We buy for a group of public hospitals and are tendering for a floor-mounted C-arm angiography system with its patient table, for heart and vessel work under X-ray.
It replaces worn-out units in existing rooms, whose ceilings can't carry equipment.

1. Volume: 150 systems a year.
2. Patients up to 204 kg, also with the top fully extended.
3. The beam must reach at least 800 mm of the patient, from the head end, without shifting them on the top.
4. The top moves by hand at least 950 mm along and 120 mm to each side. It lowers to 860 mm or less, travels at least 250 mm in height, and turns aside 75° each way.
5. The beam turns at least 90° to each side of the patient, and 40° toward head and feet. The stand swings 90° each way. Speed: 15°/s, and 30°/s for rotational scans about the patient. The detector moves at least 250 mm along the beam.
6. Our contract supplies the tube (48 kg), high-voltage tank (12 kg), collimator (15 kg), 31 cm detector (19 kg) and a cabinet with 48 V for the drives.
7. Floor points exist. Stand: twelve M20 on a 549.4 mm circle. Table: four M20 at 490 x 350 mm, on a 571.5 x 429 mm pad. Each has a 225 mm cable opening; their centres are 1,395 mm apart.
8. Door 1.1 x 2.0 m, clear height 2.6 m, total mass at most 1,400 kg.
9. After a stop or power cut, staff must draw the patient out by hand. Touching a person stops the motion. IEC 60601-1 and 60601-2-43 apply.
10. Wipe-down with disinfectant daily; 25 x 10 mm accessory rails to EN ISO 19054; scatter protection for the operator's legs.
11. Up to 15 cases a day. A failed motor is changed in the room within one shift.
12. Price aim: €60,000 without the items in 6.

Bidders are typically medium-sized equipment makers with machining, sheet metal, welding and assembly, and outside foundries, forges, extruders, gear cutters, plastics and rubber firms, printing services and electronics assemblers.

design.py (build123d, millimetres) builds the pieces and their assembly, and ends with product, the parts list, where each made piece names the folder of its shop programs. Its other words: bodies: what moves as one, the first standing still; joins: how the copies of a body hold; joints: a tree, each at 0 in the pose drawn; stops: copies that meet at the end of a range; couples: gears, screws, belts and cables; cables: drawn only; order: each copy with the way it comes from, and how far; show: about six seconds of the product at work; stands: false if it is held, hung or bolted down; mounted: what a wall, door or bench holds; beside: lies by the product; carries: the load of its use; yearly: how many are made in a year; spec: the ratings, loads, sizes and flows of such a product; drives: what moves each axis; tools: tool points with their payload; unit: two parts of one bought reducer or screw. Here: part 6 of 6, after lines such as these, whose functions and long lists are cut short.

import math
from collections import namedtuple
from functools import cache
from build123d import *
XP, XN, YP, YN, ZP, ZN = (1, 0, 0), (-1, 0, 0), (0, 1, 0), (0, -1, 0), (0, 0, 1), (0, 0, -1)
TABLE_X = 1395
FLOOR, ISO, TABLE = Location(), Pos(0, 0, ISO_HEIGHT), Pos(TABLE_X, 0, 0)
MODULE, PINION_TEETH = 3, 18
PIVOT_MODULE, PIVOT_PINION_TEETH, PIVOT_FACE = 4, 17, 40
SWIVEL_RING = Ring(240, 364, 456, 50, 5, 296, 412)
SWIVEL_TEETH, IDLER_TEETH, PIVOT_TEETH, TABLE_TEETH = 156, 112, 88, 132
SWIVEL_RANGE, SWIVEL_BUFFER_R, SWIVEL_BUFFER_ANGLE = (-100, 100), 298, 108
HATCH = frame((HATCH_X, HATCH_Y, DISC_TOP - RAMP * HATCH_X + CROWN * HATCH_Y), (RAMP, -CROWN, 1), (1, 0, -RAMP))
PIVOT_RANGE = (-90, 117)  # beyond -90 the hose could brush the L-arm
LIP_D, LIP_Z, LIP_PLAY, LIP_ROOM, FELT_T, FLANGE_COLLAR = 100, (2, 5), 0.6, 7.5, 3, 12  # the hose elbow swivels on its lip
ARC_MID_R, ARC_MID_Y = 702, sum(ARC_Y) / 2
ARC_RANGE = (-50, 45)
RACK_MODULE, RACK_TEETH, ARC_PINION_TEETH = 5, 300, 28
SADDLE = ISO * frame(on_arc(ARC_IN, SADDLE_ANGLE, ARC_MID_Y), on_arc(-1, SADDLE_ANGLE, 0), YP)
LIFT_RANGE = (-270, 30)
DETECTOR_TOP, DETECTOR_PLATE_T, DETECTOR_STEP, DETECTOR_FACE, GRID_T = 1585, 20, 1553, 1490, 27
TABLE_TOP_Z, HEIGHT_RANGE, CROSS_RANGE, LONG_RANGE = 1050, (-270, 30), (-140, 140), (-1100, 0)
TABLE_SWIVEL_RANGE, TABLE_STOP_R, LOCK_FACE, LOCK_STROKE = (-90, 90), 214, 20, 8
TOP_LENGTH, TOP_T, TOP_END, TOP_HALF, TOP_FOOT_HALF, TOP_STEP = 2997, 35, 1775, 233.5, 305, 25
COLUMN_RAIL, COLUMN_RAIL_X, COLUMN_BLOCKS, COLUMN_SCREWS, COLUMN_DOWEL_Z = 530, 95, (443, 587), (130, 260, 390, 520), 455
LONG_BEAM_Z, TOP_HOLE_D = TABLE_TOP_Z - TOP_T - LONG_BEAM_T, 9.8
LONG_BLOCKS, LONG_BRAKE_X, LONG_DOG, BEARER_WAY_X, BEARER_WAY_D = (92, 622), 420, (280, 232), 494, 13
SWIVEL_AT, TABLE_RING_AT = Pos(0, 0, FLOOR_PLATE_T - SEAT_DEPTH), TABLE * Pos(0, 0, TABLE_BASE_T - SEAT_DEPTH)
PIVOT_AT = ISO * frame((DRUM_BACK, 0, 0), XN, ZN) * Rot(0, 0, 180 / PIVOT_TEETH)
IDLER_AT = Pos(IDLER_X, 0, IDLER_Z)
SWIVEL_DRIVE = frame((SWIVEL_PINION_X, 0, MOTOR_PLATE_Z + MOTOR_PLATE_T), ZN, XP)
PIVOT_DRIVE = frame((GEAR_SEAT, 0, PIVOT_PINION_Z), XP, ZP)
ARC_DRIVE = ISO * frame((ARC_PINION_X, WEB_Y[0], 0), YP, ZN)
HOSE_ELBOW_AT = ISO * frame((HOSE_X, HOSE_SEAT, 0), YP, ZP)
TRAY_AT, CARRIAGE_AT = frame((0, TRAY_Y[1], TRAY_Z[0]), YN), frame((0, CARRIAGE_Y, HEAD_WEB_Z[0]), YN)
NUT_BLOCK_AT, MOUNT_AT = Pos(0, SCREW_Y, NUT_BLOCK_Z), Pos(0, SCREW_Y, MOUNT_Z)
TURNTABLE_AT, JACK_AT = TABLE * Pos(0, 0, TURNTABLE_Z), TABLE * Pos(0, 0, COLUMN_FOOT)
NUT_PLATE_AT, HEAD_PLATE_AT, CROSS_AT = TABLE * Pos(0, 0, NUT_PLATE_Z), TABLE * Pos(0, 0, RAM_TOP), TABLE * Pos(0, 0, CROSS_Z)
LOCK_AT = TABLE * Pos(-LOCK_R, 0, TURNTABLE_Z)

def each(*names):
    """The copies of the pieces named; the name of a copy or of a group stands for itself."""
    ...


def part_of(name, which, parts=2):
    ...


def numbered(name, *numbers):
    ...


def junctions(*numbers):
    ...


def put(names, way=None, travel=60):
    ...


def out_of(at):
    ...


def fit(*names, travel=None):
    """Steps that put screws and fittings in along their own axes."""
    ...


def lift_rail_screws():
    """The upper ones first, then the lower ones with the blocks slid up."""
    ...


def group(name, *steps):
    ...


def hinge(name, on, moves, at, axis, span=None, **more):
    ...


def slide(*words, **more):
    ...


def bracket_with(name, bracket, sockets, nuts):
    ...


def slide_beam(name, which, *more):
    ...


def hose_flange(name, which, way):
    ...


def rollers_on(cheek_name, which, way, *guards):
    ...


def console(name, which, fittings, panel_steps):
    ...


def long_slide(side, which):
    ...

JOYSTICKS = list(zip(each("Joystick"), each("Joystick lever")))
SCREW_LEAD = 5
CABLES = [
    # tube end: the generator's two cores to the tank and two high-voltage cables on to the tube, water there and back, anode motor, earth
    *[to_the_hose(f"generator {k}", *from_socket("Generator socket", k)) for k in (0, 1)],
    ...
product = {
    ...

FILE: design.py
    "joints": [
        hinge("swivel", "floor", "L arm", SWIVEL_AT * Pos(0, 0, SWIVEL_RING.height / 2), ZP, SWIVEL_RANGE),
        hinge("pivot", "L arm", "offset arm", PIVOT_AT, XP, PIVOT_RANGE),
        hinge("arc slide", "offset arm", "arc", ISO * Pos(0, ARC_MID_Y, 0), YP, ARC_RANGE),
        slide("detector lift", "arc", "detector", CARRIAGE_AT, ZP, LIFT_RANGE),
        hinge("swivel idler", "L arm", "idler", IDLER_AT, ZP),
        hinge("swivel pinion", "L arm", "swivel pinion", SWIVEL_DRIVE, ZP),
        hinge("pivot pinion", "L arm", "pivot pinion", PIVOT_DRIVE, XP),
        hinge("arc pinion", "offset arm", "arc pinion", ARC_DRIVE, YP),
        hinge("lift screw", "detector", "lift screw", MOUNT_AT, ZP),
        hinge("hose swivel", "offset arm", "hose elbow", HOSE_ELBOW_AT * Pos(0, 0, LIP_ROOM), YP, holds_by=["Swivel felt-1", "Hose elbow-1"]),
        # Swivel, across and along are moved by hand. A spring holds the swivel's lock, which has a knob for the hand.
        # Magnets hold the rail brakes: after a stop or a power cut the top floats against their drag, and the patient can be drawn out.
        hinge("table swivel", "floor", "table column", TURNTABLE_AT, ZP, TABLE_SWIVEL_RANGE, holds_by=["Lock pawl-1", "Table outer ring-1"], after={"swivel lock": LOCK_STROKE}),
        slide("swivel lock", "table column", "lock pawl", LOCK_AT * Pos(-45, 0, -15), XN, (0, LOCK_STROKE), holds_by=["Lock pawl-1", "Swivel lock-1"]),
        slide("table height", "table column", "table ram", NUT_PLATE_AT, ZP, HEIGHT_RANGE),
        hinge("jack spindle", "table column", "jack spindle", JACK_AT, ZP),
        slide("table across", "table ram", "cross carriage", CROSS_AT, YP, CROSS_RANGE, holds_by=["Cross brake-1", "Cross rail-2"]),
        slide("table along", "cross carriage", "tabletop", TABLE * Pos(LONG_BRAKE_X, 0, LONG_BEAM_Z), XP, LONG_RANGE, holds_by=["Long brake-1", "Long rail-1"]),
    ],
    # Swivel, pivot and arc end where the controller stops them; their buffers lie a few degrees further on.
    "stops": [
        {"joint": "detector lift", "at": LIFT_RANGE[0], "between": ["Lift buffer-3", "Lift carriage-1"]},
        {"joint": "detector lift", "at": LIFT_RANGE[1], "between": ["Lift buffer-1", "Lift carriage-1"]},
        {"joint": "table swivel", "at": TABLE_SWIVEL_RANGE[0], "between": ["Stop dog-2", "Table buffer-1"]},
        {"joint": "table swivel", "at": TABLE_SWIVEL_RANGE[1], "between": ["Stop dog-1", "Table buffer-1"]},
        *[{"joint": "swivel lock", "at": end, "between": ["Lock pawl-1", "Swivel lock-1"]} for end in (0, LOCK_STROKE)],
        {"joint": "table height", "at": HEIGHT_RANGE[0], "between": ["Head plate-1", "Column buffer-1"]},
        {"joint": "table height", "at": HEIGHT_RANGE[1], "between": ["Ram dog-1", "Column stop screw-1"]},
        {"joint": "table across", "at": CROSS_RANGE[0], "between": ["Stop dog-3", "Cross buffer-2"]},
        {"joint": "table across", "at": CROSS_RANGE[1], "between": ["Stop dog-3", "Cross buffer-1"]},
        {"joint": "table along", "at": LONG_RANGE[0], "between": ["Stop dog-4", "Long buffer-1"]},
        {"joint": "table along", "at": LONG_RANGE[1], "between": ["Stop dog-4", "Long buffer-2"]},
    ],
    "couples": [
        {"follows": "swivel idler", "drive": "swivel", "ratio": SWIVEL_TEETH / IDLER_TEETH, "between": ["Idler wheel-1", "Swivel gear ring-1"]},
        {"follows": "swivel pinion", "drive": "swivel idler", "ratio": -IDLER_TEETH / PINION_TEETH, "between": ["Pinion-1", "Idler wheel-1"]},
        {"follows": "pivot pinion", "drive": "pivot", "ratio": -PIVOT_TEETH / PIVOT_PINION_TEETH, "between": ["Pivot output shaft-1", "Pivot gear ring-1"]},
        {"follows": "arc pinion", "drive": "arc slide", "ratio": -RACK_TEETH / ARC_PINION_TEETH, "between": ["Arc pinion-1", "Arc rack-1"]},
        {"follows": "lift screw", "drive": "detector lift", "ratio": 360 / SCREW_LEAD, "between": ["Ball screw-1", "Ball nut-1"], "unit": True},
        {"follows": "jack spindle", "drive": "table height", "ratio": -360 / SCREW_LEAD, "between": ["Jack spindle-1", "Jack nut-1"], "unit": True},
    ],
    # The brakes sit on the motors, ahead of the gearboxes: they hold 3730 N m at the pivot, 1110 N m at the arc, 1.6 kN at the lift and 36 kN at the jack.
    # The gearboxes' own friction adds about a third. The amplifiers' current limits set the peaks.
    "drives": [
        {"joint": "swivel", "by": ["Swivel gearmotor-1", "Swivel output shaft-1"], "rated": 400, "peak": 600, "speed": 20, "brake": True},  # 867:1; the slip clutch sets the peak
        {"joint": "pivot", "by": ["Pivot gearmotor-1", "Pivot output shaft-1"], "rated": 1200, "peak": 2000, "speed": 38, "brake": True},  # 466:1
        {"joint": "arc slide", "by": ["Arc gearmotor-1", "Arc output shaft-1"], "rated": 880, "peak": 1600, "speed": 20, "brake": True},  # 857:1
        {"joint": "detector lift", "by": ["Lift motor-1", "Lift rotor-1"], "rated": 1400, "peak": 3000, "speed": 89, "brake": True},
        {"joint": "table height", "by": ["Jack-1", "Jack spindle-1"], "rated": 10000, "peak": 15000, "speed": 20, "brake": True},
    ],
    "tools": [
        {"on": "Detector-1", "at": [0, 0, DETECTOR_FACE], "payload_kg": 2},  # a drape or a test object
        {"on": "Tabletop-1", "at": [TABLE_X + TOP_END - TOP_LENGTH + 900, 0, TABLE_TOP_Z], "payload_kg": 204},
    ],
    # Supplies come from the system cabinet, which holds the mains fuses, the servo amplifiers and the generator. Its cables and hoses rise through each slewing ring's bore,
    # twist over their length in the floor duct, and plug in under the foot's lid and behind the table's head skin; its earth leads go on the screw beside each bracket.
    #   48 V, 90 A peak, stand: amplifiers to the swivel (10 A), pivot (25 A), arc (10 A) and lift (10 A) motors, each by its own socket and hybrid cable with earth and encoder cores.
    #   The swivel's output encoder shares its motor's encoder bus, and gives the arm's angle after it has been pushed round without power.
    #   48 V, 50 A peak, table: amplifier to the jack's motor (19 A). The brakes of arc, lift and jack have two more cores in their motors' cables.
    #   24 V, 3 A a board: brakes, position sensors, consoles and footswitch. Collimator and detector have their own 24 V from the cabinet.
    #   500 V, 200 A in pulses (100 kW, 3 kW on average): generator to the tank, by two single-pole sockets and cores of 25 mm2; 400 V, 8 A to the anode's motor.
    # Each brake board feeds its two outputs through a stop loop. One channel of the stop button opens the table's loop; the other goes to the cabinet,
    # where it drops the drive contactor and opens the stand's loop. The stand's board frees the swivel and pivot brakes.
    # The table's holds the rail brakes until the panning handle is pressed, and frees the swivel lock while its console key is. Its inputs are the footswitch,
    # the swivel's sensor, and the CAN bus of the two console boards and the two read heads, from which the controller knows where the top is.
    # The tube cap's edge and the bowl's sensor report through the collimator's cable, the box's bumper through the detector's, the skins' edges through the table's; each stops the motion.
    "cables": CABLES,
    "order": [
        put("Floor plate"), *fit("Floor bolt", "Swivel buffer"), put("Base ring half-1", YP, 350), put("Base ring half-2", YN, 350), *fit("Base ring screw"),
        put(["Swivel gear ring", "Swivel inner ring"], ZP), *fit("Swivel ring screw"),
        group("idler", put("Idler wheel"), put(["Idler bearing inner", "Idler bearing outer"], ZN), put("Idler pin", ZP), put("Idler spacer", ZN)),
        group("swivel motor", put(["Swivel gearmotor", "Swivel output shaft"]), put("Motor plate", ZN), *fit("Swivel drive screw", "Swivel sensor", "Sensor nut-1", travel=70),
              put("Pinion-1", ZN), put("End washer-1", ZN), *fit("Swivel pinion screw, thread lock")),
        bracket_with("water couplings", "Twin bracket-1", ["Water coupling"], (1, 2)),
        bracket_with("stand sockets", "Socket bracket", ["Generator socket", "Motor socket", "Signal socket"], range(3, 13)),
        group("swivel drive", put("Belly plate"), put("@idler", ZP), put("End washer-3", ZN), *fit("Idler screw, thread lock"),
              put("@water couplings", ZP), *fit(*numbered("Bracket screw", 3, 4)), put("Motor post", ZP), put("@swivel motor", ZP), *fit("Motor post screw")),
        group("L arm", put("L arm"), put("Belly dowel", ZN), put("@swivel drive", ZN, 200), *fit("Belly screw"), put("@stand sockets", ZP, 190), *fit(*numbered("Bracket screw", 1, 2), "Earth screw-1")),
        put("@L arm", ZP, 100), *fit("Deck screw"), put("Hatch", out_of(HATCH)), *fit("Hatch screw"), put("Foot lid", ZP), *fit("Lid screw"),
        put(["Pivot gearmotor", "Pivot output shaft"], XN, 320), *fit("Pivot drive screw", travel=260), put("Stop block", XP), *fit("Pivot sensor", "Sensor nut-2", "Stop block screw", travel=80),
        group("offset arm", put("Offset arm"), *fit("Pivot buffer"), put(["Pivot gear ring", "Pivot inner ring"], XN), *fit("Drum screw"), put("Collar dowel", XP)),
        put("@offset arm", XP, 100), *fit("Pivot ring screw"), put("Collar", XP), *fit("Collar screw"),
        rollers_on("Near cheek", 0, YP, 1, 2), put("@near cheek", YN), *fit("Near cheek screw", "Near cheek post"),
        put(["Arc gearmotor", "Arc output shaft"], YN, 270), *fit("Arc drive screw", travel=230),
        group("arc", put("Arc"), *(put(f"{strip} strip-{k + 1}", way) for k, way in enumerate((YN, YP)) for strip in ("Side", "Inner", "Outer")), *fit("Arc buffer", "Arc dowel", travel=60)),
        put("@arc", YP, 260), put("Arc pinion", YP), put("End washer-2", YP), *fit("Arc pinion screw, thread lock"), put("Arc rack", YP), put("Rack guard", YP), *fit("Rack screw"),
        rollers_on("Far cheek", 1, YN, 3, 4, 5, 6), put("@far cheek", YP), *fit("Far cheek screw", "Far cheek post", "Arc sensor", "Sensor nut-3", travel=80),
        group("bowl", put("Tube bowl"), put("Bowl sensor", ZP, 200)), group("shroud", put("Tube shroud"), *fit("Cap guide screw"), put("Cap post", ZP)),
        group("tube end", put("Tube beam"), put("Tube flange", XN), put("Tube cradle", YN), *fit("Beam bush", *junctions(1), "Earth screw-2", travel=50), put("X ray tube", YN), *fit("Tube screw"),
              put("High voltage tank", YN), put("Heat exchanger", XP), put("Collimator", ZP), *fit("Tank screw", "Exchanger screw", "Collimator screw", "Shroud post", "Bowl post"),
              put("@bowl", ZN, 200), *fit("Bowl screw"), put("@shroud", ZP, 360), *fit("Shroud screw"), put("Tube bumper", ZP, 80), put("Tube cap", ZP), *fit("Cap screw")),
        put("@tube end", XP, 100), *fit("Tube flange screw"), put("Lower elbow cover", ZN, 80), put("Upper elbow cover", ZP, 80), *fit("Lower elbow screw", "Upper elbow screw"),
        group("near guide", put("Lift rail-1"), put("Lift block-1", ZN, 150), put("Lift block-2", ZP, 400)),
        group("far guide", put("Lift rail-2"), put("Lift block-3", ZN, 150), put("Lift block-4", ZP, 400)),
        group("lift tray", put("Lift tray"), put("@near guide", YN), put("@far guide", YN), *lift_rail_screws(), *fit("Lift buffer")),
        group("lift head", put("Bolted web"), put("Head tie", XP), put("Outer web", XP), *fit(*junctions(2), travel=50), put("@lift tray", YN, 80), put("Lift carriage", YN),
              *fit("Carriage screw", "Lift block screw"), put("Gusset", YN), *fit("Gusset screw")),
        put("@lift head", XP), *fit("Lift head screw", travel=260),
        group("lift drive", put(["Ball screw", "Ball nut", "Screw mount"]), put("Nut block", ZN, 100), *fit("Ball nut screw"), put("Coupling", ZP), put(["Lift motor", "Lift rotor"], ZP), *fit("Lift motor screw", travel=150),
              *fit("Coupling screw")),
        put("@lift drive", YN, 120), *fit("Mount screw", "Nut block screw"),
        group("lift cover", put("Lift cover"), put("Cover block", YP)), put("@lift cover", YN, 220), *fit("Lift cover screw"),
        group("detector", put("Detector"), put("Detector plate", ZP), *fit("Detector screw", "Hood post"), put("Detector rim", ZN, 110), *fit("Rim screw"),
              put("Scatter grid", ZN), put("Detector bumper", ZN), *fit("Grid screw")),
        put("@detector", ZN, 120), *fit("Detector plate screw"),
        group("hood", put("Detector hood"), *fit("Hood key", travel=20)), put("@hood", [[0, 0, 1.5], [0, -12, 0], [0, -12, 120], [0, -300, 0]]), *fit("Hood screw"),
        group("lift box", put("Box cover"), put("Box bumper", ZN)), put("@lift box", YP, 230), *fit("Box cover screw"),
        put("Near collar cover", YN), put("Far collar cover", YP), *fit("Near cover screw", "Far cover screw"), *fit("Head post", travel=65),
        put("Hose saddle", out_of(SADDLE)), *fit(*part_of("Limiter sleeve", 0), "Saddle screw", travel=65), *fit("Hose clip-2", travel=40),
        *hose_flange("upper hose flange", 0, YP), put("Hose elbow", ZN), *hose_flange("lower hose flange", 1, ZN), *fit("Hose clip-1", travel=40),
        group("back panel", put("Back panel"), *fit(*part_of("Board post", 0)), put("Brake board-1", XP), *fit(*part_of("Board screw", 0))), put("@back panel", XN), *fit("Back panel screw"),
        put("Head cover", XN, 320), *fit("Head cover screw"), put("Handle", ZP, 120), put("Handle grip", XN, 120), put("Pinion cover", XP), *fit("Pinion cover screw"),
        put("Table base", ZP), *fit("Table bolt"), put(["Table outer ring", "Table inner ring"], ZP), *fit("Table ring screw", "Table buffer"),
        bracket_with("table sockets", "Twin bracket-2", ["Jack socket", "Table socket"], (13, 14)),
        group("column", put("Turntable"), put("End plate", ZP), put(["Swivel lock", "Lock pawl"], ZN), *fit("Swivel lock screw", *part_of("Board post", 1)),
              *fit(*each("Stop dog")[:2], "Cable bush-1", "Column dowel", "Table sensor", "Sensor nut-4", *junctions(3), travel=40), put("Brake board-2", XN), *fit(*part_of("Board screw", 1)),
              put("@table sockets", ZP), *fit(*numbered("Bracket screw", 5, 6), "Earth screw-3")),
        put("@column", ZP), *fit("Turntable screw"), put(["Jack", "Jack spindle", "Jack nut"], [[-70, 0, 0], [0, 0, 500]]), *fit("Jack screw"),
        group("ram", put("Nut plate"), put("Ram side-1", YN), put("Ram side-2", YP), put("Ram web-1", XN), put("Ram web-2", XP), put("Head plate", ZP, 80),
              *fit("Ram dog", "Stop dog-3", "Cable bush-2", *junctions(4), "Earth screw-4", "Read head-1", *part_of("Read head screw", 0), travel=40),
              put("Column rail", ZN, COLUMN_RAIL + 10), *fit("Column rail screw"), *(put(part_of("Column block", k), ZN, 280) for k in (1, 0))),
        put("@ram", ZP, 250), *fit("Side plate", travel=60), *fit("Column screw", "Column block screw", "Jack nut screw", "Column stop screw", "Column buffer"),
        group("ram hood", put("Ram hood"), put("Cable bush-3", ZP)), put("@ram hood", ZP), *fit("Ram hood screw"),
        *slide_beam("head cross beam", 0, put("Cross scale", ZN)),
        *slide_beam("foot cross beam", 1, *fit("Cross buffer", *junctions(5), "Earth screw-5", travel=50), put("Cross brake", YN, 400)), *fit("Cross block screw"),
        put("Head skin", XN, 450), put("Foot skin", XP, 250), *fit("Lower skin screw"), put("Release knob", XN),
        group("gland panel", put("Gland panel"), put(["Bundle gland", "Lead gland"], XP), put(["Bundle gland nut", "Lead gland nut"], XN)), put("@gland panel", XP), *fit("Gland panel screw"),
        *(group(name, put(f"Apron-{k + 1}"), *fit(*part_of("Apron nut", k), travel=20)) for k, name in enumerate(("foot apron", "head apron"))),
        put("@foot apron", XP, 330), put("@head apron", XN, 330), *fit("Apron screw"), put("Upper skin-1", XP, 330), put("Upper skin-2", XN, 330), *fit("Upper skin screw"),
        put("Skin edge", ZN, 20),
        group("near bearer", put("Near bearer"), put("Stop dog-4", ZP)), group("far bearer", put("Far bearer"), *fit("Stop dog-5", "Read head-2", *part_of("Read head screw", 1), travel=60)),
        group("tabletop", put("Tabletop"), *long_slide("Near", 0), *long_slide("Far", 1), *fit("Long block screw"), *fit("Rail spacer", travel=30),
              put("Accessory rail-1", YN), put("Accessory rail-2", YP), *fit("Accessory rail screw")),
        put("@tabletop", ZP), *fit("Bearer screw"),
        *(group(name, put(f"Guard hoop-{k + 1}"), *fit(f"Guard rung-{k + 1}", travel=90)) for k, name in enumerate(("head hoop", "foot hoop"))),
        *console("Table", 0, ["Panning handle", *JOYSTICKS[:3], "@head hoop", "@foot hoop", "Front guard"], fit("Guard screw")),
        *console("Stand", 1, ["Joystick plinth", *JOYSTICKS[3:], "Stop button"], fit("Console key", travel=20)),
        put("Post clamp", XP, 220), put("Rail post", ZP),
        group("cable holder", put("Rail clamp-4"), put("Cable holder", YN), *fit("Holder screw", "Holder nut", travel=60)), put("@cable holder", XP, 140),
        group("skirt", put("Skirt bar"), *fit("Bar plug", travel=30), put(["Rail clamp-3", "Knob clamp"], YP), *fit("Skirt clamp screw"), put(["Foot skirt", "Head skirt"], YN), *fit("Skirt screw"), put("Shield flap", YN),
              *fit("Flap screw"), put("Shield strap", YN), *fit("Strap screw"), put("Flap bar", YN), *fit("Flap bar screw")),
        put("@skirt", [[-410, 0, 0], [0, -300, 0]]), *fit("Clamp knob", "Skirt knob", travel=60),
        group("footswitch", put("Foot base"), put(["Pedal switch-1", "Pedal-1"], ZP), put(["Pedal switch-2", "Pedal-2"], ZP), *fit("Pedal screw"), put("Foot guard", ZP), *fit("Foot guard screw")),
        put("@footswitch", ZP),
    ],
    "show": [
        {"move": {"table along": -600, "table height": -90, "table across": -40, "detector lift": -90}, "seconds": 1.5},
        {"move": {"pivot": 40, "arc slide": -25}, "seconds": 1.5},
        {"move": {"arc slide": 0, "table along": -250}, "seconds": 1},
        {"move": {"pivot": -75}, "seconds": 2},
        {"move": {"pivot": 0, "arc slide": 24, "swivel": -45}, "seconds": 2},
        {"move": {"swivel": 0, "arc slide": 0, "detector lift": 0, "table along": 0, "table height": 0, "table across": 0}, "seconds": 2},
    ],
    "carries": [{"on": ["Tabletop-1"], "newtons": 2000}],
    "stands": False,
    "mounted": each("Floor plate", "Floor bolt", "Table bolt"),  # the table's base is bolted down too
    "beside": each("Foot base", "Pedal switch", "Pedal", "Pedal screw", "Foot guard", "Foot guard screw"),
    "spec": {"grams": 1110000, "volts": 48},
}
